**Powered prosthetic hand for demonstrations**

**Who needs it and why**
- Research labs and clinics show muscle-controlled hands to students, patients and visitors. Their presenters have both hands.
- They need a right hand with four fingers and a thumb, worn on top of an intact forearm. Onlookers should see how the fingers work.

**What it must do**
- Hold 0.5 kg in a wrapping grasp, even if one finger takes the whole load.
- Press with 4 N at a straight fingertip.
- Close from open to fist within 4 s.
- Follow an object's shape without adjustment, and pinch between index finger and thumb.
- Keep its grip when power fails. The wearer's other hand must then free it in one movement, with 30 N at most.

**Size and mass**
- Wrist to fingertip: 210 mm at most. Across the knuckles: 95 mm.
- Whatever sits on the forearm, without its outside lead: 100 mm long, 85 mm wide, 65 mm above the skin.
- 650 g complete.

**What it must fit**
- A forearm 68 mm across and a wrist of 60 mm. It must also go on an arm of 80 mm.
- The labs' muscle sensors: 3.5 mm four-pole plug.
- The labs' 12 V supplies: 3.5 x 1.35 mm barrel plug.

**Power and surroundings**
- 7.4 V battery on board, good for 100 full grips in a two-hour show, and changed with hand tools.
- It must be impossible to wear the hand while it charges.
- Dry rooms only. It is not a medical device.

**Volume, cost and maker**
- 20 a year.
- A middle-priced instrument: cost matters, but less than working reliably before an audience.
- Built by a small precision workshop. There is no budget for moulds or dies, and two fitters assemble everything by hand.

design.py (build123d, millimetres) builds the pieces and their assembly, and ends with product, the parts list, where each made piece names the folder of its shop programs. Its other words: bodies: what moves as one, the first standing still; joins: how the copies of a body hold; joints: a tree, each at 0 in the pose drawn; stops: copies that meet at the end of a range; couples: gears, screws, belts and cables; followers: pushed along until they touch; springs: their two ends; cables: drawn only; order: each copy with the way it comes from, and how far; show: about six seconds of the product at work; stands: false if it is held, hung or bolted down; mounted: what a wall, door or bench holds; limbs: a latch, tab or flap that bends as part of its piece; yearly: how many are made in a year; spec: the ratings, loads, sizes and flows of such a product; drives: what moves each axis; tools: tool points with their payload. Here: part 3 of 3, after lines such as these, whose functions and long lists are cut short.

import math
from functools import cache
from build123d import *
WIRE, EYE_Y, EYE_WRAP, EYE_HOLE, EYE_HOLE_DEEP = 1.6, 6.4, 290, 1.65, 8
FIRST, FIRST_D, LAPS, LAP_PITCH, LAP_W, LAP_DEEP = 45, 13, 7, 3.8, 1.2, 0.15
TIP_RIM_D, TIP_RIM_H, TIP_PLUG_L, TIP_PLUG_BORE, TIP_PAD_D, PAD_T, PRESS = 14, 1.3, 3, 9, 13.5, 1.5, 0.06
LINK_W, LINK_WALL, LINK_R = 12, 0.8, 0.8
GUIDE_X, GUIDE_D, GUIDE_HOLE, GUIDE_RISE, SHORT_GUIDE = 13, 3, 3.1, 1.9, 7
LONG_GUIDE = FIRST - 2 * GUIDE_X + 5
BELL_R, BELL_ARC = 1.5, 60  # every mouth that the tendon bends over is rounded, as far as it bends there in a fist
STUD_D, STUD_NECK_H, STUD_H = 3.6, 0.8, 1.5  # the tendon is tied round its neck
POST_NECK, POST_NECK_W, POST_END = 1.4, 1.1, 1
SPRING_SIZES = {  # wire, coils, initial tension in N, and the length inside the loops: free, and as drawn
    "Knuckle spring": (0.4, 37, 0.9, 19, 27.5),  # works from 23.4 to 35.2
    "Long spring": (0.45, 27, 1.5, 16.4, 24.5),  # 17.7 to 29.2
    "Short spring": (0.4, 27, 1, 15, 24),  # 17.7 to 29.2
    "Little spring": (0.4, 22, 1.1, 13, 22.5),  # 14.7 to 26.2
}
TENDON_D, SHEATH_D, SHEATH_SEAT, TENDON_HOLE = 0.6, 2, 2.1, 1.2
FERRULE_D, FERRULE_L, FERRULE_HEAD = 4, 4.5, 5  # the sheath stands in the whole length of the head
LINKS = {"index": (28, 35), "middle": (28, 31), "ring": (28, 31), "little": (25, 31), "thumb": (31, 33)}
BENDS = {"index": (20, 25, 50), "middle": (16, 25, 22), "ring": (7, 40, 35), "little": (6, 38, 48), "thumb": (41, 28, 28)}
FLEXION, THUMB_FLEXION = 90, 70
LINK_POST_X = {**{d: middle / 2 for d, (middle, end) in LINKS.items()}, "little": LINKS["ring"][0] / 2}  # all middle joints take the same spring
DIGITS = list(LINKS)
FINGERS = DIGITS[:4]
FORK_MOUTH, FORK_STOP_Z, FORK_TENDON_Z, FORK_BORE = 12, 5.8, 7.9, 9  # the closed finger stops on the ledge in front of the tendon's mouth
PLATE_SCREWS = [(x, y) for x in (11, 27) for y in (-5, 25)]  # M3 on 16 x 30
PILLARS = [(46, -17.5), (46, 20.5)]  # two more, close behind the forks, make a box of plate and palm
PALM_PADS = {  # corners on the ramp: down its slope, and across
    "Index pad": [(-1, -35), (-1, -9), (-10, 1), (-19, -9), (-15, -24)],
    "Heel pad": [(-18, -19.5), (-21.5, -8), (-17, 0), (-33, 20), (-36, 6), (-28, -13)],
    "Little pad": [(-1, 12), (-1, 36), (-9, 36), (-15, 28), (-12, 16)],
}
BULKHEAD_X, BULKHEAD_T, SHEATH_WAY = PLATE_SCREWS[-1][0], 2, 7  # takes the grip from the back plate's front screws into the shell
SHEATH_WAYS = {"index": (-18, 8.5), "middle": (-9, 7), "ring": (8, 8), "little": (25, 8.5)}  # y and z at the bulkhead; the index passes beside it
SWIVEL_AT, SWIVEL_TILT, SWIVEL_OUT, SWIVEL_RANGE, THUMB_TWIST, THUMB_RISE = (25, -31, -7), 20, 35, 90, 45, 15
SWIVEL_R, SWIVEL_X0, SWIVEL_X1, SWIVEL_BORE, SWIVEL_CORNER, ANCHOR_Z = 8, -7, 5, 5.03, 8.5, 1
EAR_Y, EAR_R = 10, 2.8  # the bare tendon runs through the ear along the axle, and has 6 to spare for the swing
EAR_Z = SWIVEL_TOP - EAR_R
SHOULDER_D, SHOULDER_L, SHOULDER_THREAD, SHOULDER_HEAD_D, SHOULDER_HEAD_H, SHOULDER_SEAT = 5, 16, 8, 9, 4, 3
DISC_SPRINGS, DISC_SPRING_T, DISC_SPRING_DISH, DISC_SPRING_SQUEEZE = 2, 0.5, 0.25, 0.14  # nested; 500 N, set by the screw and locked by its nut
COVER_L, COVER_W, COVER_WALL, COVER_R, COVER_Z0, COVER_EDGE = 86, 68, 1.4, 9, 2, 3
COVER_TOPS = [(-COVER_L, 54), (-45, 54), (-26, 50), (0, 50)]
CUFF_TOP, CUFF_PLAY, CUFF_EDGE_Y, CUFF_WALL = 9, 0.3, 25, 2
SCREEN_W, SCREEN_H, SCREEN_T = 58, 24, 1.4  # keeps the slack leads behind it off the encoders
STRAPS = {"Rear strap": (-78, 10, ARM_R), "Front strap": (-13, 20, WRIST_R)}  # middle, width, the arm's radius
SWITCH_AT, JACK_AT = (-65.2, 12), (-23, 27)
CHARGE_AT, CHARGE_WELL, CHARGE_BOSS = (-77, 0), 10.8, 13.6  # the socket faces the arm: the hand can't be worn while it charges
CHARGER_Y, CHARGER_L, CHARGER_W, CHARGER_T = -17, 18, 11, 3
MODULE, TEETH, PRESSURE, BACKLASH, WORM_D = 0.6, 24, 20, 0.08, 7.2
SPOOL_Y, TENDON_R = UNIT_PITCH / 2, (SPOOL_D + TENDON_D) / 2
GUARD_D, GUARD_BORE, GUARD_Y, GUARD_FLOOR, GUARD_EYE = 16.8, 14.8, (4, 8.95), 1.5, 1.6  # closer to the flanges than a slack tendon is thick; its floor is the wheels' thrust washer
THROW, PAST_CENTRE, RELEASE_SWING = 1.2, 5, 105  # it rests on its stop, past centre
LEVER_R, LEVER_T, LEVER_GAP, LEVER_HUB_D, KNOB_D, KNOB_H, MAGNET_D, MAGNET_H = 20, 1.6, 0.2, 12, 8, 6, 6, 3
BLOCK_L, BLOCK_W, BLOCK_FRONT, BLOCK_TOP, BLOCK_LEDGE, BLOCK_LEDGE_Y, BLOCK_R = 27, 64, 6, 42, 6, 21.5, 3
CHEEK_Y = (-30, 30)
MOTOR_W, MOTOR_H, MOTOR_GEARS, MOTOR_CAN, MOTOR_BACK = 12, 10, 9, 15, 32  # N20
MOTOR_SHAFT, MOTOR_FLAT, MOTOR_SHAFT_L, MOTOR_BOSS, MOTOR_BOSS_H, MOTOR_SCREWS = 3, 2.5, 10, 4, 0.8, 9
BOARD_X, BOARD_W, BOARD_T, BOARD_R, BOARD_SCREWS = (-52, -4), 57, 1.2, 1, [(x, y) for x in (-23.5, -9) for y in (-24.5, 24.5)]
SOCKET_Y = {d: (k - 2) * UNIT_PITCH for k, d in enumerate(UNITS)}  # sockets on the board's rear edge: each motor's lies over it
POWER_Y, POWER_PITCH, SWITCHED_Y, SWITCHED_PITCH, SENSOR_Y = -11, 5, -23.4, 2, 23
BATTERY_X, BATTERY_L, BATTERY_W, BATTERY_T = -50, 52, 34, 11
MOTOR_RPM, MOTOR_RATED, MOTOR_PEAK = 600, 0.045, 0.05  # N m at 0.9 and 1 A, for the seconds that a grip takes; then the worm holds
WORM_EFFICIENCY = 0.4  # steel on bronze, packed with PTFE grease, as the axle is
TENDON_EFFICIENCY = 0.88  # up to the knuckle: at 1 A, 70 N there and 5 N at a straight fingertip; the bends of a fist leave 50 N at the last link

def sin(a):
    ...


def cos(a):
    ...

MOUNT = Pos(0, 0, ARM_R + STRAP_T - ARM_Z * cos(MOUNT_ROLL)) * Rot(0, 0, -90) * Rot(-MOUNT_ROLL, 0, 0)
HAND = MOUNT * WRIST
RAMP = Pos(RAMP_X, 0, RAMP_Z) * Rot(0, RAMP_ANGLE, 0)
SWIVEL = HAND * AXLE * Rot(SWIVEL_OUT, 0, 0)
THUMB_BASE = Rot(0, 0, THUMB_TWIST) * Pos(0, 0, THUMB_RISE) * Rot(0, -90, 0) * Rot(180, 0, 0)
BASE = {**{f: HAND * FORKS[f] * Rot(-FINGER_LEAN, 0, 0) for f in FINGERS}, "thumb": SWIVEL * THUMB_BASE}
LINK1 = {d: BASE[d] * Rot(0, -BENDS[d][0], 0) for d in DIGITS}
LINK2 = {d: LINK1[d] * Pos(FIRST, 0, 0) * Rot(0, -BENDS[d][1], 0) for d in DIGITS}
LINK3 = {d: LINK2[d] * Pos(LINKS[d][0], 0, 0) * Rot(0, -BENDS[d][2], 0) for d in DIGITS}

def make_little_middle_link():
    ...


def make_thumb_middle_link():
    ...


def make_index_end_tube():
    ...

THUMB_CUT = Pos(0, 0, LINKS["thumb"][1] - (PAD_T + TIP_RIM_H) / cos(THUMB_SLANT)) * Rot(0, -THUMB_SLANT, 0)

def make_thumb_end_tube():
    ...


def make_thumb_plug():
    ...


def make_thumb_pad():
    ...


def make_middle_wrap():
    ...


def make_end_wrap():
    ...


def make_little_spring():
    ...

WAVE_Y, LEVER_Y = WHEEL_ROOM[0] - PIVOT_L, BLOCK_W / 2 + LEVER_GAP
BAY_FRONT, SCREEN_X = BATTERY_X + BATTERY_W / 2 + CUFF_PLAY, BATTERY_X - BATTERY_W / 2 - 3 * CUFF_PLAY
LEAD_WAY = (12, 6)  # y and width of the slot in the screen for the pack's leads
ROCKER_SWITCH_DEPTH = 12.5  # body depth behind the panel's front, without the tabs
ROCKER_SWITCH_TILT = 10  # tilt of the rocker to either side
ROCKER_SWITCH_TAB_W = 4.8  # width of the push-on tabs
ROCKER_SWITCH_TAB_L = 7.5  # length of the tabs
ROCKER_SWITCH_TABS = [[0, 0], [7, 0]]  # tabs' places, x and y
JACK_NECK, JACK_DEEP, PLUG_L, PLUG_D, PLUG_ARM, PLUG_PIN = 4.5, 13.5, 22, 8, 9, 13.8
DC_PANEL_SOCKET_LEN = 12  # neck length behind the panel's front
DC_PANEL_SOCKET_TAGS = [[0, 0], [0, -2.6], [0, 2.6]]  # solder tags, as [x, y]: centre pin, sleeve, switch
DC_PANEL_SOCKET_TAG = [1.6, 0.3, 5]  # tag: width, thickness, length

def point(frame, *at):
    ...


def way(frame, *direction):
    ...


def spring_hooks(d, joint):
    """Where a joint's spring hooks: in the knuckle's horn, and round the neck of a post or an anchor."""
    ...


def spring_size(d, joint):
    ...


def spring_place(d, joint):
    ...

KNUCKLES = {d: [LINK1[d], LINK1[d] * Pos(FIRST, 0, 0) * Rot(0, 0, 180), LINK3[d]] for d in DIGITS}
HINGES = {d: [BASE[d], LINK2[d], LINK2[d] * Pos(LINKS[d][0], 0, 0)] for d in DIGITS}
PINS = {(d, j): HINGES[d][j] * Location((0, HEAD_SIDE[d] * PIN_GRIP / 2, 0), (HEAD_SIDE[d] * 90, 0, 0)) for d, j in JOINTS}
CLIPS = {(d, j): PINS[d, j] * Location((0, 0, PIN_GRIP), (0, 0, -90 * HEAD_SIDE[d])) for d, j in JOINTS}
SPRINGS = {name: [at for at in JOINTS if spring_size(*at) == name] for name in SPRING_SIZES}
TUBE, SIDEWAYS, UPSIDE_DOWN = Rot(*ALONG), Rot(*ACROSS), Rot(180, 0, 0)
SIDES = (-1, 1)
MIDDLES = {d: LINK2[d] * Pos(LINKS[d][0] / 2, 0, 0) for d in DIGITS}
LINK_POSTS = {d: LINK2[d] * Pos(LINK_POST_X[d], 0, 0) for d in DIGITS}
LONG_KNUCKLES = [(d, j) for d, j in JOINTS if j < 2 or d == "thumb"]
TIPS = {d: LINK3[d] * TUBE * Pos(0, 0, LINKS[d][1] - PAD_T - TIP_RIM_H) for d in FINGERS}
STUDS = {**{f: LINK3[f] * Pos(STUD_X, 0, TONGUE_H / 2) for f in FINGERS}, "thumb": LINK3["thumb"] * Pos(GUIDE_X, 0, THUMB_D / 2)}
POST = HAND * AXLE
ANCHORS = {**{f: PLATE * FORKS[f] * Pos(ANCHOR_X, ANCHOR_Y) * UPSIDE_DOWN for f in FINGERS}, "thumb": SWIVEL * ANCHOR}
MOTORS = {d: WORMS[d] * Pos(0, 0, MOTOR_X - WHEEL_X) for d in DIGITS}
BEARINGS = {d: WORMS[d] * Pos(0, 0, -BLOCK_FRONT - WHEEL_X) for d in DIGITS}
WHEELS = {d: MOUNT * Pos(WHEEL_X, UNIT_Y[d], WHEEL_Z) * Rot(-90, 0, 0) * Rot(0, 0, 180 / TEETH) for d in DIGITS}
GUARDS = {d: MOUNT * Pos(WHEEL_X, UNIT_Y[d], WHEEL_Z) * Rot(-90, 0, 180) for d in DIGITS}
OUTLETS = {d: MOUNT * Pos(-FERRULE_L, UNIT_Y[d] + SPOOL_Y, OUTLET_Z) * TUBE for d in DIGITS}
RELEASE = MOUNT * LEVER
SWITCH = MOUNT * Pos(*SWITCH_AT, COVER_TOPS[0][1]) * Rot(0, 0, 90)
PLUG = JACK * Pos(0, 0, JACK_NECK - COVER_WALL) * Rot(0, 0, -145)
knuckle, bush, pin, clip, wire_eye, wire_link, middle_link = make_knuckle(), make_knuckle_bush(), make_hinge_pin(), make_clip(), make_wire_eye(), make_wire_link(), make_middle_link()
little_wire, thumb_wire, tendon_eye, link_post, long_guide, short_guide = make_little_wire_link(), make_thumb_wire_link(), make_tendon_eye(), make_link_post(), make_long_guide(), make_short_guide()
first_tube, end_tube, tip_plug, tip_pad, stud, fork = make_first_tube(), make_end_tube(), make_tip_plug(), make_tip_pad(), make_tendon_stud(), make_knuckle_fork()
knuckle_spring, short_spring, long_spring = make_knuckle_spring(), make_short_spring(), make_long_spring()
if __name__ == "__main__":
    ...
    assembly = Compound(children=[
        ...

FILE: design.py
        *[LINK1[d] * Pos(FIRST / 2, 0, FIRST_D / 2 + GUIDE_RISE) * TUBE * long_guide for d in DIGITS],  # Long guide
        *[LINK2[d] * middle_link for d in DIGITS[:3]],  # Middle link
        LINK2["little"] * make_little_middle_link(),  # Little middle link-1
        LINK2["thumb"] * make_thumb_middle_link(),  # Thumb middle link-1
        *[LINK2[d] * Pos(0, side * EYE_Y, 0) * SIDEWAYS * wire_link for d in DIGITS[:3] for side in SIDES],  # Wire link
        *[LINK2["little"] * Pos(0, side * EYE_Y, 0) * SIDEWAYS * little_wire for side in SIDES],  # Little wire link
        *[LINK2["thumb"] * Pos(0, side * EYE_Y, 0) * SIDEWAYS * thumb_wire for side in SIDES],  # Thumb wire link
        *[LINK_POSTS[d] * Pos(0, 0, LINK_W / 2) * link_post for d in DIGITS],  # Link post
        *[LINK_POSTS[d] * Pos(0, 0, LINK_W / 2 + GUIDE_RISE) * TUBE * short_guide for d in DIGITS],  # Short guide
        OUTLETS["thumb"] * Pos(0, 0, SHORT_GUIDE / 2) * short_guide,  # Short guide-6
        LINK3["index"] * TUBE * make_index_end_tube(),  # Index end tube-1
        *[LINK3[d] * TUBE * end_tube for d in FINGERS[1:]],  # End tube
        LINK3["thumb"] * TUBE * make_thumb_end_tube(),  # Thumb end tube-1
        *[TIPS[f] * tip_plug for f in FINGERS],  # Tip plug
        *[TIPS[f] * Pos(0, 0, TIP_RIM_H) * tip_pad for f in FINGERS],  # Tip pad
        LINK3["thumb"] * TUBE * make_thumb_plug(),  # Thumb plug-1
        LINK3["thumb"] * TUBE * THUMB_CUT * Pos(0, 0, TIP_RIM_H) * make_thumb_pad(),  # Thumb pad-1
        MIDDLES["thumb"] * make_middle_wrap(),  # Middle wrap-1
        LINK3["thumb"] * TUBE * make_end_wrap(),  # End wrap-1
        *[spring_place(*at) * knuckle_spring for at in SPRINGS["Knuckle spring"]],  # Knuckle spring
        *[spring_place(*at) * short_spring for at in SPRINGS["Short spring"]],  # Short spring
        *[spring_place(*at) * long_spring for at in SPRINGS["Long spring"]],  # Long spring
        spring_place("little", 2) * make_little_spring(),  # Little spring-1
    ])

AL, BRASS, BLACK, YELLOW = "aluminium 6061-T6", "brass C360", "#1c1c20 paint", "#e9dc52 plastic"
MADE = {
    "Knuckle": (AL, BLACK), "End knuckle": (AL, BLACK), "Knuckle bush": ("acetal (POM)", "#54322e plastic"), "Hinge pin": ("stainless steel 303", "stainless steel"),
    "First tube": (AL, BLACK), "End tube": (AL, BLACK), "Index end tube": (AL, BLACK), "Thumb end tube": (AL, BLACK), "Tip plug": (AL, "#55555a paint"), "Thumb plug": ("PA12", BLACK),
    **{name: ("brass C260", "#4c4a4e paint") for name in ("Middle link", "Little middle link", "Thumb middle link")},
    **{name: ("steel C45", "copper") for name in ("Wire eye", "Wire link", "Little wire link", "Thumb wire link")},  # spring-tempered; in the forks' cheeks they bear 15 N sideways at a fingertip
    **{name: (AL, "aluminium") for name in ("Tendon eye", "Link post", "Long guide", "Short guide", "Ferrule")}, "Tendon stud": (BRASS, "nickel"), "Spring anchor": (BRASS, "nickel"),
    **{name: ("spring steel", "zinc steel") for name in SPRING_SIZES},
    **{name: ("rubber NR", YELLOW) for name in ("Tip pad", "Thumb pad", "Middle wrap", "End wrap", *PALM_PADS)},
    "Knuckle fork": (AL, "#3a3a3e paint"), "Thumb swivel": (AL, BLACK), "Thumb post": (AL, BLACK), "Friction washer": ("phenolic laminate", "#3a2a20 plastic"), "Back plate": (AL, BLACK), "Palm": ("PA12", BLACK),
    "Drive block": (AL, "aluminium"), "Motor plate": ("aluminium 5052-H32", "aluminium"), "Worm": ("stainless steel 303", "stainless steel"), "Worm wheel": ("phosphor bronze", "bronze"), "Spool": (AL, "aluminium"),
    "Wheel axle": ("stainless steel 303", "stainless steel"), "Spool guard": ("acetal (POM)", "white plastic"), "Release lever": ("PA12", "#b0303a paint"), "Board": ("FR4", "green"),
    "Cuff": ("PA12", BLACK), "Cover": ("PA12", "#26272c paint"), "Liner": ("foam", "black"), **{name: ("fabric", "#34363c") for name in STRAPS},
}
MOTOR = "micro metal gear motor N20 high power, 50:1, 6 V, 600 rpm, 1.6 A stall, encoder"
ROCKER, CHARGING = "rectangular rocker switch 21 x 15, cut-out 19.2 x 13, 1-pole, 10 A", "DC barrel socket, panel 3.5 x 1.35, M8, 12 V 1 A"
thread = lambda male, d, pitch, a, b: {"male": male, "d": d, "pitch": pitch, "from": a, "to": b}
BOUGHT = {
    **{name: {"bought": "DIN6799 1.9"} for name in ("Pin clip", "Axle clip")}, "Swivel nut": {"bought": "ISO4035 M4"}, "Motor screw": {"bought": "ISO4762 M1.6x3"},
    **{name: {"bought": "ISO7045 M2x5"} for name in ("Board screw", "Motor plate screw")}, "Fork screw": {"bought": "ISO7045 M2x6"}, "Cheek screw": {"bought": "ISO7045 M2x8"},
    **{name: {"bought": "ISO7380 M2.5x6"} for name in ("Cover screw", "Post screw")}, **{name: {"bought": "ISO7380 M3x6"} for name in ("Cuff screw", "Plate screw")}, "Wrist screw": {"bought": "ISO7380 M3x8"},
    "Worm set screw": {"bought": "ISO4026 M2x3"}, "Palm insert": {"bought": "INSERT M3x4"}, "Cover insert": {"bought": "INSERT M2.5x4"},
    "Bearing inner ring": {"bought": "BEARING 684"}, "Bearing outer ring": {"bought": "BEARING 684"},
    "Stop pin": {"bought": "hardened dowel pin 2.5 m6 x 10, steel, ISO 8734", "material": "hardened steel", "finish": "hardened steel", "grams": 0.38},
    **{name: {"bought": "ISO2338 2x5"} for name in ("Fork dowel", "Motor plate dowel")}, "Wave washer": {"bought": "DIN137 M2.5"}, "Lever magnet": {"bought": "MAGNET 6x3"},
    "Shoulder screw": {"bought": "shoulder screw 5 x 16, M4, 12.9", "material": "alloy steel 12.9", "finish": "blackened steel", "grams": 4.9, "threads": [thread(True, 4, 0.7, [0, 0, -2], [0, 0, -SHOULDER_THREAD])]},
    "Disc spring": {"bought": "disc spring DIN 2093 A, 10 x 5.2 x 0.5, 325 N", "material": "spring steel 51CrV4", "finish": "phosphated, dark grey", "grams": 0.22, "flexible": True},
    "Gearmotor": {"bought": MOTOR, "material": "steel", "finish": "zinc steel", "grams": 10.5, "threads": [thread(False, 1.6, 0.35, [side * MOTOR_SCREWS / 2, 0, 0], [side * MOTOR_SCREWS / 2, 0, -1.5]) for side in SIDES]},
    "Gearmotor shaft": {"bought": MOTOR, "material": "steel", "finish": "steel", "grams": 1.5},
    "Battery": {"bought": "lithium polymer pack 2S 503450, 7.4 V, 1 Ah, 10 A, with protection, balancer and thermistor", "material": "cells in foil and shrink sleeve", "finish": "#2a58b0 plastic", "grams": 41},
    "Charger": {"bought": "lithium charger module 2S, 9 to 15 V in, 8.4 V 0.5 A out, with fuse, blocking diode and thermistor input", "material": "circuit board in shrink sleeve", "finish": "black plastic", "grams": 1.2},
    "Switch": {"bought": ROCKER, "material": "pa66", "finish": "black plastic", "grams": 3},
    "Rocker": {"bought": ROCKER, "material": "pa66", "finish": "black plastic", "grams": 1},
    "Sensor socket": {"bought": "audio jack socket 3.5 mm, 4-pole, panel", "material": "pa6, glass-filled", "finish": "black plastic", "grams": 1.2, "threads": [thread(True, 6, 0.5, [0, 0, 0], [0, 0, JACK_NECK])]},
    "Sensor socket nut": {"bought": "panel nut M6 x 0.5, 8 across flats", "material": "brass", "finish": "nickel", "grams": 0.4, "threads": [thread(False, 6, 0.5, [0, 0, 0], [0, 0, 1.8])]},
    "Sensor plug": {"bought": "angled jack plug 3.5 mm, 4-pole, moulded on the muscle sensors' lead", "material": "PVC", "finish": "white plastic", "grams": 3},
    "Charging socket": {"bought": CHARGING, "material": "pa6, glass-filled", "finish": "black plastic", "grams": 0.79, "threads": [thread(True, 8, 0.75, [0, 0, -12], [0, 0, 0])]},
    "Charging contacts": {"bought": CHARGING, "material": "brass, nickel-plated", "finish": "nickel", "grams": 0.18},
    "Charging socket nut": {"bought": CHARGING, "material": "brass, nickel-plated", "finish": "nickel", "grams": 0.62, "threads": [thread(False, 8, 0.75, [0, 0, -3.9], [0, 0, -2.1])]},
}
PIECES = {name: {"folder": name.lower().replace(" ", "_"), "material": material, "finish": finish} for name, (material, finish) in MADE.items()} | BOUGHT
# The set screws are locked with low-strength thread locker, which a key undoes


def copies(name, count, first=1):
    return [f"{name}-{first + k}" for k in range(count)]


def spring_copy(d, joint):
    name = spring_size(d, joint)
    return f"{name}-{SPRINGS[name].index((d, joint)) + 1}"


def tendon_take_up(behind, ahead, angle):
    """How much tendon a joint gives when it bends from straight; behind and ahead are where the tendon is held, along and above the pin."""
    x, z = ahead
    return math.dist(behind, ahead) - math.dist(behind, (x * cos(angle) - z * sin(angle), x * sin(angle) + z * cos(angle)))


def taut(a, b, bend=1.2):
    """A tendon that runs straight across a joint, from the mouth of one guide to the next."""
    chord = (Vector(b[1]) - Vector(a[1])).normalized()
    beyond = lambda mouth, side: [mouth[0], tuple(Vector(mouth[1]) + (3 * chord + Vector(mouth[2])) * side * bend / 4), tuple(chord)]
    return [a, beyond(a, 1), beyond(b, -1), b]


def put(what, frame=None, direction=(0, 0, 1), travel=20):
    step = {"put": [what] if isinstance(what, str) else what}
    return step | {"from": way(frame, *direction), "travel": travel} if frame else step


def group(name, *steps):
    return {"group": name, "steps": list(steps)}


UP, DOWN, AHEAD, BACK = (0, 0, 1), (0, 0, -1), (1, 0, 0), (-1, 0, 0)
HINGE_NAMES = ("knuckle", "middle joint", "end joint")
# One tendon closes all three joints: the knuckle first, and each of the others as the link before it meets the work.
SHARES = (1, 0.6, 0.5)  # each joint is free over its whole range
bodies, joins, joints, couples, followers, springs, cables, drives, digit_steps, drive_steps = {"mount": []}, [], [], [], [], [], [], [], [], []
bodies["release"] = ["Wheel axle-1", "Release lever-1", "Lever magnet-1", "Axle clip-1"]
joints.append({"name": "release", "type": "hinge", "on": "mount", "moves": "release", "at": point(RELEASE, 0, 0, CHEEK_Y[1]), "axis": way(RELEASE, *DOWN), "range": [0, RELEASE_SWING], "holds_by": ["Wave washer-1", "Axle clip-1"]})
ARM_ROOT, ARM_FLEX = LEVER_HUB_D / 2, 8  # the lever's thin arm bends outward as its knob rides over the detent
limbs = [{"name": "lever arm", "of": "Release lever-1", "box": [[ARM_ROOT, -LEVER_HUB_D, -LEVER_T], [LEVER_R + KNOB_D, LEVER_HUB_D, KNOB_H + LEVER_T]],
          "at": point(RELEASE, ARM_ROOT, 0, LEVER_Y + LEVER_T / 2), "axis": way(RELEASE, 0, -1, 0), "range": [0, ARM_FLEX], "with": ["Lever magnet-1"]}]
followers.append({"joint": "lever arm", "between": ["lever arm", "Cover-1"], "toward": -1})

for k, d in enumerate(DIGITS):
    thumb, n = d == "thumb", k + 1
    one = lambda name: f"{name}-{n}"
    knuckles = [f"Knuckle-{LONG_KNUCKLES.index((d, j)) + 1}" if (d, j) in LONG_KNUCKLES else one("End knuckle") for j in range(3)]
    pins, clips = [copies(name, 3, 3 * k + 1) for name in ("Hinge pin", "Pin clip")]
    eyes = [*copies("Tendon eye", 2, 2 * k + 1), one("Tendon stud")]
    bushes, wire_eyes = [copies("Knuckle bush", 2, 6 * k + 2 * j + 1) for j in range(3)], copies("Wire eye", 2, 2 * k + 1)
    link, wires = (one("Middle link"), copies("Wire link", 2, 2 * k + 1)) if k < 3 else (f"{d.title()} middle link-1", copies(f"{d.title()} wire link", 2))
    end_tube_copy = f"{d.title()} end tube-1" if d in ("index", "thumb") else f"End tube-{k}"
    plug, pad, holder = ("Thumb plug-1", "Thumb pad-1", "Thumb swivel-1") if thumb else (one("Tip plug"), one("Tip pad"), one("Knuckle fork"))
    coils, rings = [spring_copy(d, j) for j in range(3)], [one("Bearing outer ring"), one("Bearing inner ring")]
    root, first, middle, end = "thumb swivel" if thumb else "mount", f"{d} first link", f"{d} middle link", f"{d} end link"

    bodies[root] = bodies.get(root, []) + [holder, *wire_eyes, pins[0], clips[0], coils[0]] + [one("Spring anchor")] * thumb
    bodies[first] = [one("First tube"), *knuckles[:2], *bushes[0], *bushes[1], *eyes[:2], one("Long guide")]
    bodies[middle] = [link, *wires, one("Link post"), one("Short guide"), *pins[1:], *clips[1:], *coils[1:]] + ["Middle wrap-1"] * thumb
    bodies[end] = [end_tube_copy, knuckles[2], *bushes[2], eyes[2], plug, pad] + ["End wrap-1"] * thumb
    bodies[f"{d} guard"] = [one("Spool guard")]
    bodies[f"{d} wheel"] = [one("Worm wheel"), one("Spool")]
    bodies[f"{d} worm"] = [one(name) for name in ("Worm", "Gearmotor shaft", "Worm set screw", "Bearing inner ring")]

    for j, tube in enumerate((one("First tube"), one("First tube"), end_tube_copy)):
        joins += [[knuckles[j], tube, "glue"], [eyes[j], knuckles[j], "press"], *[[b, knuckles[j], "press"] for b in bushes[j]]]
    joins += [*[[w, link, "solder"] for w in wires], *[[w, holder, "glue"] for w in wire_eyes], [one("Link post"), link, "press"], [one("Short guide"), one("Link post"), "glue"]]
    joins += [*[[one("Long guide"), e, "glue"] for e in eyes[:2]], [plug, end_tube_copy, "glue" if thumb else "press"], [pad, plug, "glue"]]
    joins += [[one("Spring anchor"), holder if thumb else "Back plate-1", "press"], [one("Spool"), one("Worm wheel"), "press"], [rings[1], one("Worm"), "press"]]

    names, limit = [f"{d} {name}" for name in HINGE_NAMES], THUMB_FLEXION if thumb else FLEXION
    for j, (on, moves) in enumerate(((root, first), (first, middle), (middle, end))):
        joints.append({"name": names[j], "type": "hinge", "on": on, "moves": moves, "at": point(HINGES[d][j], 0, 0, 0), "axis": way(BASE[d], 0, -1, 0), "range": [-BENDS[d][j], limit - BENDS[d][j]]})
        horn, post = spring_hooks(d, j)
        springs.append({"copy": coils[j], "from": [(first, first, end)[j], horn], "to": [(root, middle, middle)[j], post]})
    joints.append({"name": f"{d} guard", "type": "hinge", "on": "release", "moves": f"{d} guard", "at": point(GUARDS[d], 0, 0, GUARD_Y[1]), "axis": way(MOUNT, 0, 1, 0), "range": [0, RELEASE_SWING]})
    joints.append({"name": f"{d} wheel", "type": "hinge", "on": f"{d} guard", "moves": f"{d} wheel", "at": point(WHEELS[d], 0, 0, 0), "axis": way(MOUNT, 0, -1, 0)})
    joints.append({"name": f"{d} worm", "type": "hinge", "on": "mount", "moves": f"{d} worm", "at": point(BEARINGS[d], 0, 0, 0), "axis": way(MOUNT, 1, 0, 0)})
    followers.append({"joint": f"{d} guard", "between": [one("Spool guard"), "Drive block-1"], "pushed": True})  # it stays upright while the axle turns in it

    first_gap, first_rise, middle_rise = (FIRST - LONG_GUIDE) / 2, FIRST_D / 2 + GUIDE_RISE, LINK_W / 2 + GUIDE_RISE
    exit_at = point(THUMB_BASE.inverse(), SWIVEL_X1, EAR_Y, EAR_Z)[::2] if thumb else (-FORK_MOUTH, FORK_TENDON_Z)
    spans = [(exit_at, (first_gap, first_rise)), ((-first_gap, first_rise), (LINK_POST_X[d] - SHORT_GUIDE / 2, middle_rise)),
             ((LINK_POST_X[d] + SHORT_GUIDE / 2 - LINKS[d][0], middle_rise), point(LINK3[d].inverse() * STUDS[d], 0, 0, STUD_NECK_H / 2)[::2])]
    winding = math.degrees(sum(tendon_take_up(*span, share * limit) for share, span in zip(SHARES, spans)) / limit / TENDON_R)
    couples += [{"follows": names[j], "drive": names[0], "ratio": SHARES[j], "cable": True} for j in (1, 2)]
    couples.append({"follows": f"{d} wheel", "drive": names[0], "ratio": round(winding, 1), "cable": True})
    couples.append({"follows": f"{d} worm", "drive": f"{d} wheel", "ratio": TEETH, "between": [one("Worm"), one("Worm wheel")]})
    gain = TEETH * WORM_EFFICIENCY * TENDON_EFFICIENCY * (FORK_TENDON_Z + first_rise) / 2 / TENDON_R
    drives.append({"joint": names[0], "by": [one("Gearmotor"), one("Gearmotor shaft")], "rated": round(MOTOR_RATED * gain, 2), "peak": round(MOTOR_PEAK * gain, 2), "speed": round(6 * MOTOR_RPM / TEETH / winding)})

    along = lambda body, frame, x, z: [body, point(frame, x, 0, z), way(frame, *AHEAD)]
    start = lambda z: ["mount", point(OUTLETS[d], 0, 0, z), way(MOUNT, *AHEAD)]
    if thumb:
        ear = lambda x, rise, heading: [root, point(SWIVEL, x, EAR_Y, EAR_Z + rise), way(SWIVEL, *heading)]
        run = [*taut(start(SHORT_GUIDE), ear(SWIVEL_X0, 0, AHEAD)), ear(SWIVEL_X1 - BELL_R, 0, AHEAD)]
        leaves = ear(SWIVEL_X1 + TENDON_HOLE / 2, BELL_R + TENDON_HOLE / 2, UP)
    else:
        seat = along(root, BASE[d], -FORK_MOUTH - FERRULE_L - FERRULE_HEAD, FORK_TENDON_Z)
        run = [start(FERRULE_L + FERRULE_HEAD), [root, point(HAND, BULKHEAD_X, *SHEATH_WAYS[d]), tuple((Vector(seat[1]) - OUTLETS[d].position).normalized())], seat]
        leaves = along(root, BASE[d], -FORK_MOUTH, FORK_TENDON_Z)
        cables.append({"d": SHEATH_D, "finish": "black plastic", "through": run})  # close-wound steel with a PTFE liner
        joins += [[one("Ferrule"), "Drive block-1", "glue"], [f"Ferrule-{n + len(FINGERS)}", holder, "glue"]]
    guides = [along(first, LINK1[d], (FIRST + side * LONG_GUIDE) / 2, first_rise) for side in SIDES] + [along(middle, LINK_POSTS[d], side * SHORT_GUIDE / 2, middle_rise) for side in SIDES]
    spooled = [f"{d} wheel", point(GUARDS[d], 0, TENDON_R, SPOOL_Y), way(MOUNT, *AHEAD)]
    bare = [leaves, *guides, along(end, STUDS[d], -POST_NECK / 2, STUD_NECK_H / 2)]
    crossings = [p for a, b in zip(bare[::2], bare[1::2]) for p in taut(a, b)]
    cables.append({"d": TENDON_D, "finish": "#b0303a", "through": [spooled, start(0), *run, *crossings]})  # braided polyethylene, 400 N
    lead = [["mount", point(MOUNT, BOARD_X[0], SOCKET_Y[d], BLOCK_TOP - 1.5), way(MOUNT, *BACK)], ["mount", point(MOTORS[d], -MOTOR_W / 2, 0, -MOTOR_GEARS - MOTOR_CAN - 2.5), way(MOUNT, *DOWN)]]
    cables.append({"d": 0.9, "finish": "grey plastic", "through": lead})

    fit_bushes = lambda j: [put(b, KNUCKLES[d][j], (0, side, 0), 6) for b, side in zip(bushes[j], SIDES)]
    hinge = lambda j: [put(pins[j], PINS[d, j], DOWN), put(clips[j], CLIPS[d, j], BACK, 6)]
    digit_steps += [  # eyes and post are pressed in with their guide in them, and the wire eyes are bonded in with their pin in them: that lines them up
        group(f"{d} long guide", put(one("Long guide")), put(eyes[0], LINK1[d], BACK, 6), put(eyes[1], LINK1[d], AHEAD, 6)),
        group(f"{d} short guide", put(one("Link post")), put(one("Short guide"), LINK2[d], AHEAD, 8)),
        group(first, put(one("First tube")), *[put(knuckles[j], KNUCKLES[d][j], BACK, 12) for j in (0, 1)], put(f"@{d} long guide", LINK1[d], UP, 6), *fit_bushes(0), *fit_bushes(1)),
        group(end, put(end_tube_copy), put(knuckles[2], LINK3[d], BACK, 12), put(eyes[2], LINK3[d], UP, 6), *fit_bushes(2), *[put("End wrap-1", LINK3[d], AHEAD, 35)] * thumb, put(plug, LINK3[d], AHEAD, 15), put(pad, LINK3[d], AHEAD, 5)),
        group(f"{d} root", put(holder), put(one("Spring anchor"), ANCHORS[d], UP, 5) if thumb else put(f"Ferrule-{n + len(FINGERS)}", BASE[d], BACK, 22)),
        group(d, put(link), *[put(w, LINK2[d], (0, side, 0), 5) for w, side in zip(wires, SIDES)], *[put("Middle wrap-1", LINK2[d], AHEAD, 35)] * thumb, put(f"@{d} short guide", LINK2[d], UP),
              put("@" + first, LINK2[d], BACK, 12), *hinge(1), put("@" + end, LINK2[d], AHEAD, 12), *hinge(2),
              *[put(w, BASE[d], (0, side, 0), 5) for w, side in zip(wire_eyes, SIDES)], *hinge(0), put(f"@{d} root", BASE[d], BACK, 14), *[put(c, LINK2[d], DOWN, 6) for c in coils[1:]]),
    ]
    drive_steps += [
        group(f"{d} wheel", put(one("Worm wheel")), put(one("Spool"), WHEELS[d], UP, 10), put(one("Spool guard"), WHEELS[d], UP, 6)),  # the tendon is knotted in and led through the guard on the bench
        group(f"{d} worm", put(one("Worm")), put(one("Worm set screw"), MOUNT, UP, 6), put(rings, MOUNT, AHEAD, 6)),
    ]

PLATE_FIXINGS = len(PLATE_SCREWS + PILLARS)
joins += [["Middle wrap-1", "Thumb middle link-1", "glue"], ["End wrap-1", "Thumb end tube-1", "glue"], ["Stop pin-1", "Thumb post-1", "press"], ["Short guide-6", "Drive block-1", "glue"]]
joins += [*[[c, "Back plate-1", "press"] for c in copies("Fork dowel", 8)], *[[c, "Drive block-1", "press"] for c in copies("Motor plate dowel", 2)]]
joins += [*[[f"{name}-1", "Palm-1", "glue"] for name in PALM_PADS], ["Switch-1", "Cover-1", "snap"], ["Release lever-1", "Wheel axle-1", "glue"], ["Lever magnet-1", "Release lever-1", "glue"]]
joins += [*[[c, "Palm-1", "press"] for c in copies("Palm insert", 4 + PLATE_FIXINGS)], *[[c, "Cuff-1", "press"] for c in copies("Cover insert", 4)]]  # knurled, and set in hot
joins += [[f"{name}-1", "Cuff-1", "glue"] for name in ("Liner", "Battery", "Charger")]  # self-adhesive hook-and-loop tape: they peel off to be changed
joins += [[f"{name}-1", "Cover-1", "glue"] for name in STRAPS]  # the inner end is bonded on; the strap goes round cover and arm, and closes on its own hook-and-loop lap
bodies |= {"rocker": ["Rocker-1"], "sensor plug": ["Sensor plug-1"]}
joints += [
    {"name": "thumb swivel", "type": "hinge", "on": "mount", "moves": "thumb swivel", "at": point(POST, 0, 0, 0), "axis": way(POST, *AHEAD), "range": [0, SWIVEL_RANGE], "holds_by": ["Friction washer-1", "Thumb swivel-1"]},
    {"name": "switch", "type": "hinge", "on": "mount", "moves": "rocker", "at": point(SWITCH, 0, 0, 1), "axis": way(SWITCH, 0, 1, 0), "range": [0, 2 * ROCKER_SWITCH_TILT], "holds_by": ["Switch-1", "Rocker-1"]},
    {"name": "sensor plug", "type": "slide", "on": "mount", "moves": "sensor plug", "at": point(PLUG, 0, 0, 0), "axis": way(PLUG, *UP), "range": [0, PLUG_PIN + 1], "loose": True},
]

# Supply: one rail, 7.4 V from the pack, 5.2 A at most: pack, board J1, 7 A fuse, J8, rocker switch (the stop) and back. A buzzer warns at 7 V; from 6.6 V the hand only opens.
# Motors: five transistor bridges, each pulsed to 6 V and held to 1 A by its shunt; J2 to J6 take one flat six-core lead a motor.
# Each motor has a resettable fuse, which ends a stall at full voltage within a second; a controller that hangs is reset by its watchdog, which opens all bridges.
# Encoders and muscle sensors: 3.3 V, 60 mA, from the board's regulator; encoders by the motor leads, the bought active sensors through a resistor, J7, the jack and the outside lead. Unplugged, they read as rest.
# Charging: 12 V from the socket to the charger, and 8.4 V, 0.5 A from there to the pack by its plugged three-core lead, with the thermistor.
# The worms need no brakes. With or without power, the release lever lets a grip go.
# Zero: with the lever down the springs lay the digits on their stops; as it comes up, a Hall switch on the board zeroes the counts, which the controller stores.
# The cover's leads are soldered and sleeved at switch and jack, and end in plugs; they are long enough to lay the cover beside the cuff.
wire = lambda d, finish, *through: {"d": d, "finish": finish, "through": [["mount", point(MOUNT, *at), way(MOUNT, *heading)] for at, heading in through]}
PACK_END, TAB_Z, PLUG_Z = BATTERY_X - BATTERY_W / 2, COVER_TOPS[0][1] - ROCKER_SWITCH_DEPTH - 0.6 * ROCKER_SWITCH_TAB_L, BLOCK_TOP + BOARD_T + 2.5
TAB_X, CHARGER_X, CHARGE_TAGS_Z = SWITCH_AT[0] - ROCKER_SWITCH_TAB_W / 2, SCREEN_X - SCREEN_T - CHARGER_T / 2, CUFF_TOP + DC_PANEL_SOCKET_LEN + DC_PANEL_SOCKET_TAG[2]
LEFT, RIGHT, LEAD_Y = (0, 1, 0), (0, -1, 0), LEAD_WAY[0]
pole = lambda y, pitch, z=PLUG_Z: ((BOARD_X[0], y + pitch / 2, z), AHEAD)
cables += [
    wire(1.6, "red plastic", ((PACK_END, LEAD_Y - 1, 17), BACK), ((-73, 8, 25), UP), ((-72, -8, 36), (0, -1, 0.3)), pole(POWER_Y, -POWER_PITCH)),
    wire(1.6, "black plastic", ((PACK_END, LEAD_Y + 1, 17), BACK), ((-73, 10, 25), UP), ((-71, -6, 38), (0, -1, 0.4)), pole(POWER_Y, POWER_PITCH)),
    wire(1.6, "red plastic", ((TAB_X, SWITCH_AT[1], TAB_Z), BACK), ((-77, 22, 27), DOWN), ((-80, 15, 18), RIGHT), ((-80, 7, 29), UP), ((-78, -10, 40), RIGHT), ((-66, -22, 44), AHEAD), pole(SWITCHED_Y, SWITCHED_PITCH, PLUG_Z - 1.5)),
    wire(1.6, "red plastic", ((TAB_X, SWITCH_AT[1] + ROCKER_SWITCH_TABS[1][0], TAB_Z), BACK), ((-77, 26, 27), DOWN), ((-82, 16, 15), RIGHT), ((-82.5, 5, 29), UP), ((-81, -12, 40), RIGHT), ((-67, -24.5, 44), AHEAD), pole(SWITCHED_Y, -SWITCHED_PITCH, PLUG_Z - 1.5)),
    wire(1.2, "grey plastic", ((PACK_END, LEAD_Y - 1, 14), BACK), ((-70.5, 6, 15), RIGHT), ((CHARGER_X, CHARGER_Y + CHARGER_L / 2, 15), RIGHT)),
    *[wire(1, finish, ((CHARGE_AT[0], CHARGE_AT[1] + y, CHARGE_TAGS_Z), UP), ((-75, -7, 31 + y), RIGHT), ((CHARGER_X, -14 - y, CUFF_TOP + CHARGER_W), DOWN)) for finish, (x, y) in zip(("red plastic", "black plastic"), DC_PANEL_SOCKET_TAGS)],
    wire(1.6, "grey plastic", ((COVER_WALL - COVER_L + JACK_DEEP - 1, JACK_AT[0] + 4, JACK_AT[1] + 3.4), UP), ((-80, -12, 47), (0, 1, 0.6)), ((-80, 12, 48), LEFT), ((-68, 25, 46), AHEAD), ((BOARD_X[0], SENSOR_Y, PLUG_Z - 1), AHEAD)),
    {"d": 4, "finish": "black rubber", "through": [["sensor plug", point(PLUG, PLUG_ARM, 0, PLUG_L - PLUG_D / 2 - 1), way(PLUG, *AHEAD)], ["sensor plug", point(PLUG, 72, 0, PLUG_L + 6), way(PLUG, 1, 0, 0.2)]]},  # goes on to the muscle sensors on the upper arm
]

order = [
    *digit_steps, *drive_steps,
    group("thumb post", put("Thumb post-1"), put("Stop pin-1", POST, BACK, 8), put("Friction washer-1", POST, BACK, 5), put("@thumb", POST, BACK, 5),
          *[put(c, POST, BACK, 5) for c in copies("Disc spring", DISC_SPRINGS)], put("Shoulder screw-1", POST, BACK, 30), put("Swivel nut-1", POST, AHEAD, 5), put(spring_copy("thumb", 0), BASE["thumb"], DOWN, 6)),
    group("hand", put("Back plate-1"), put(copies("Fork dowel", 8), HAND, UP, 6), put(copies("Spring anchor", 4), HAND, DOWN, 6),
          *[step for k, f in reversed(list(enumerate(FINGERS))) for step in (put("@" + f, HAND, UP, 30), put(copies("Fork screw", 2, 2 * k + 1), HAND, DOWN, 8), put(spring_copy(f, 0), HAND, DOWN, 6))]),
    group("palm", put("Palm-1"), put(copies("Palm insert", 4), MOUNT, BACK, 6), put(copies("Palm insert", PLATE_FIXINGS, 5), HAND, DOWN, 6), put([f"{name}-1" for name in PALM_PADS], HAND * RAMP, UP, 5)),
    group("motors", put("Motor plate-1"), *[put([f"Gearmotor-{n}", f"Gearmotor shaft-{n}"], MOUNT, BACK, 15) for n in range(1, 6)], put(copies("Motor screw", 10), MOUNT, AHEAD, 12), *[put(f"@{d} worm", MOUNT, AHEAD, 10) for d in DIGITS]),
    group("release", put("Release lever-1"), put("Lever magnet-1", RELEASE, DOWN, 5), put("Wheel axle-1", RELEASE, DOWN, 5)),
    group("cuff", put("Cuff-1"), put(copies("Cover insert", 4)[::2], MOUNT, RIGHT, 6), put(copies("Cover insert", 4)[1::2], MOUNT, LEFT, 6),
          put(["Charging socket-1", "Charging contacts-1"], MOUNT, DOWN, 20), put("Charging socket nut-1", MOUNT, UP, 18), put("Charger-1", MOUNT, BACK, 8), put("Battery-1", MOUNT, UP, 26)),
    group("cover", put("Cover-1"), put(["Switch-1", "Rocker-1"], MOUNT, UP, 25), put("Sensor socket-1", MOUNT, AHEAD, 8), put("Sensor socket nut-1", MOUNT, BACK, 6)),
    put("Drive block-1"), put(copies("Motor plate dowel", 2), MOUNT, BACK, 6), put([*copies("Ferrule", 4), "Short guide-6"], MOUNT, AHEAD, 6),
    put("@palm", MOUNT, AHEAD, 15), put(copies("Wrist screw", 4), MOUNT, BACK, 35),
    put("@motors", MOUNT, BACK, 30), put(copies("Motor plate screw", 4), MOUNT, BACK, 40),  # the worms are pushed home, and their set screws tightened, through the open bay
    *[put(f"@{d} wheel", MOUNT, DOWN, 25) for d in DIGITS],  # the block lies on its top: each wheel rests on its worm, and the axle's thin end finds the bores
    put("@release", MOUNT, LEFT, 70), put("Wave washer-1", MOUNT, RIGHT, 5), put("Axle clip-1", MOUNT, DOWN, 12),
    put("Board-1", MOUNT), put(copies("Board screw", 4), MOUNT, UP, 8),
    put("@hand", HAND, DOWN, 40), put(copies("Plate screw", PLATE_FIXINGS), HAND, DOWN, 10),  # the sheaths are threaded on the tendons and set in their ferrules while the palm's back is open
    put("@thumb post", HAND, RIGHT, 60), put(copies("Post screw", 2), HAND, DOWN, 8),
    put("@cuff", MOUNT, DOWN, 35), put(copies("Cuff screw", 2) + copies("Cheek screw", 2), MOUNT, DOWN, 20),  # shuts the bay once the tendons are tied
    put("@cover", MOUNT, UP, 60), put(copies("Cover screw", 4)[::2], MOUNT, RIGHT, 8), put(copies("Cover screw", 4)[1::2], MOUNT, LEFT, 8),
    put("Liner-1", MOUNT, DOWN, 10), put("Sensor plug-1", MOUNT, BACK, 18), *[{"put": [f"{name}-1"], "in_place": "wound"} for name in STRAPS],
]

knuckles_at = lambda **angles: {f"{d} knuckle": angle for d, angle in angles.items()}
product = {
    "name": "Tendon-driven prosthetic hand",
    "yearly": 20,
    "pieces": PIECES,
    "bodies": bodies,
    "joins": joins,
    "joints": joints,
    "stops": [*[{"joint": "thumb swivel", "at": at, "between": ["Thumb swivel-1", "Stop pin-1"]} for at in (0, SWIVEL_RANGE)],
              *[{"joint": "release", "at": at, "between": ["lever arm", stop]} for at, stop in ((0, "Cover-1"), (RELEASE_SWING, "Cuff-1"))]],
    "couples": couples,
    "followers": followers,
    "limbs": limbs,
    "springs": springs,
    "cables": cables,
    "drives": drives,
    "tools": [{"on": "Middle link-2", "at": point(MIDDLES["middle"], 0, 0, LINK_W / 2), "payload_kg": 0.5}],  # the whole load of a wrapping grasp is hung on one finger
    "order": order,
    "show": [
        {"move": {f"{d} knuckle": -BENDS[d][0] for d in DIGITS} | {"thumb swivel": 45}, "seconds": 1.2},  # open
        {"move": knuckles_at(index=32, thumb=22.5), "seconds": 1.7},  # pinch, pad on pad
        {"move": knuckles_at(index=55, middle=58, ring=62, little=65, thumb=-10), "seconds": 1.9},  # wrapping grasp
        {"move": {f"{d} knuckle": 0 for d in DIGITS} | {"thumb swivel": 0}, "seconds": 1.6},
    ],
    "stands": False,
    "mounted": ["Cuff-1", "Liner-1"],
    "spec": {"grams": 520, "volts": 7.4},
}
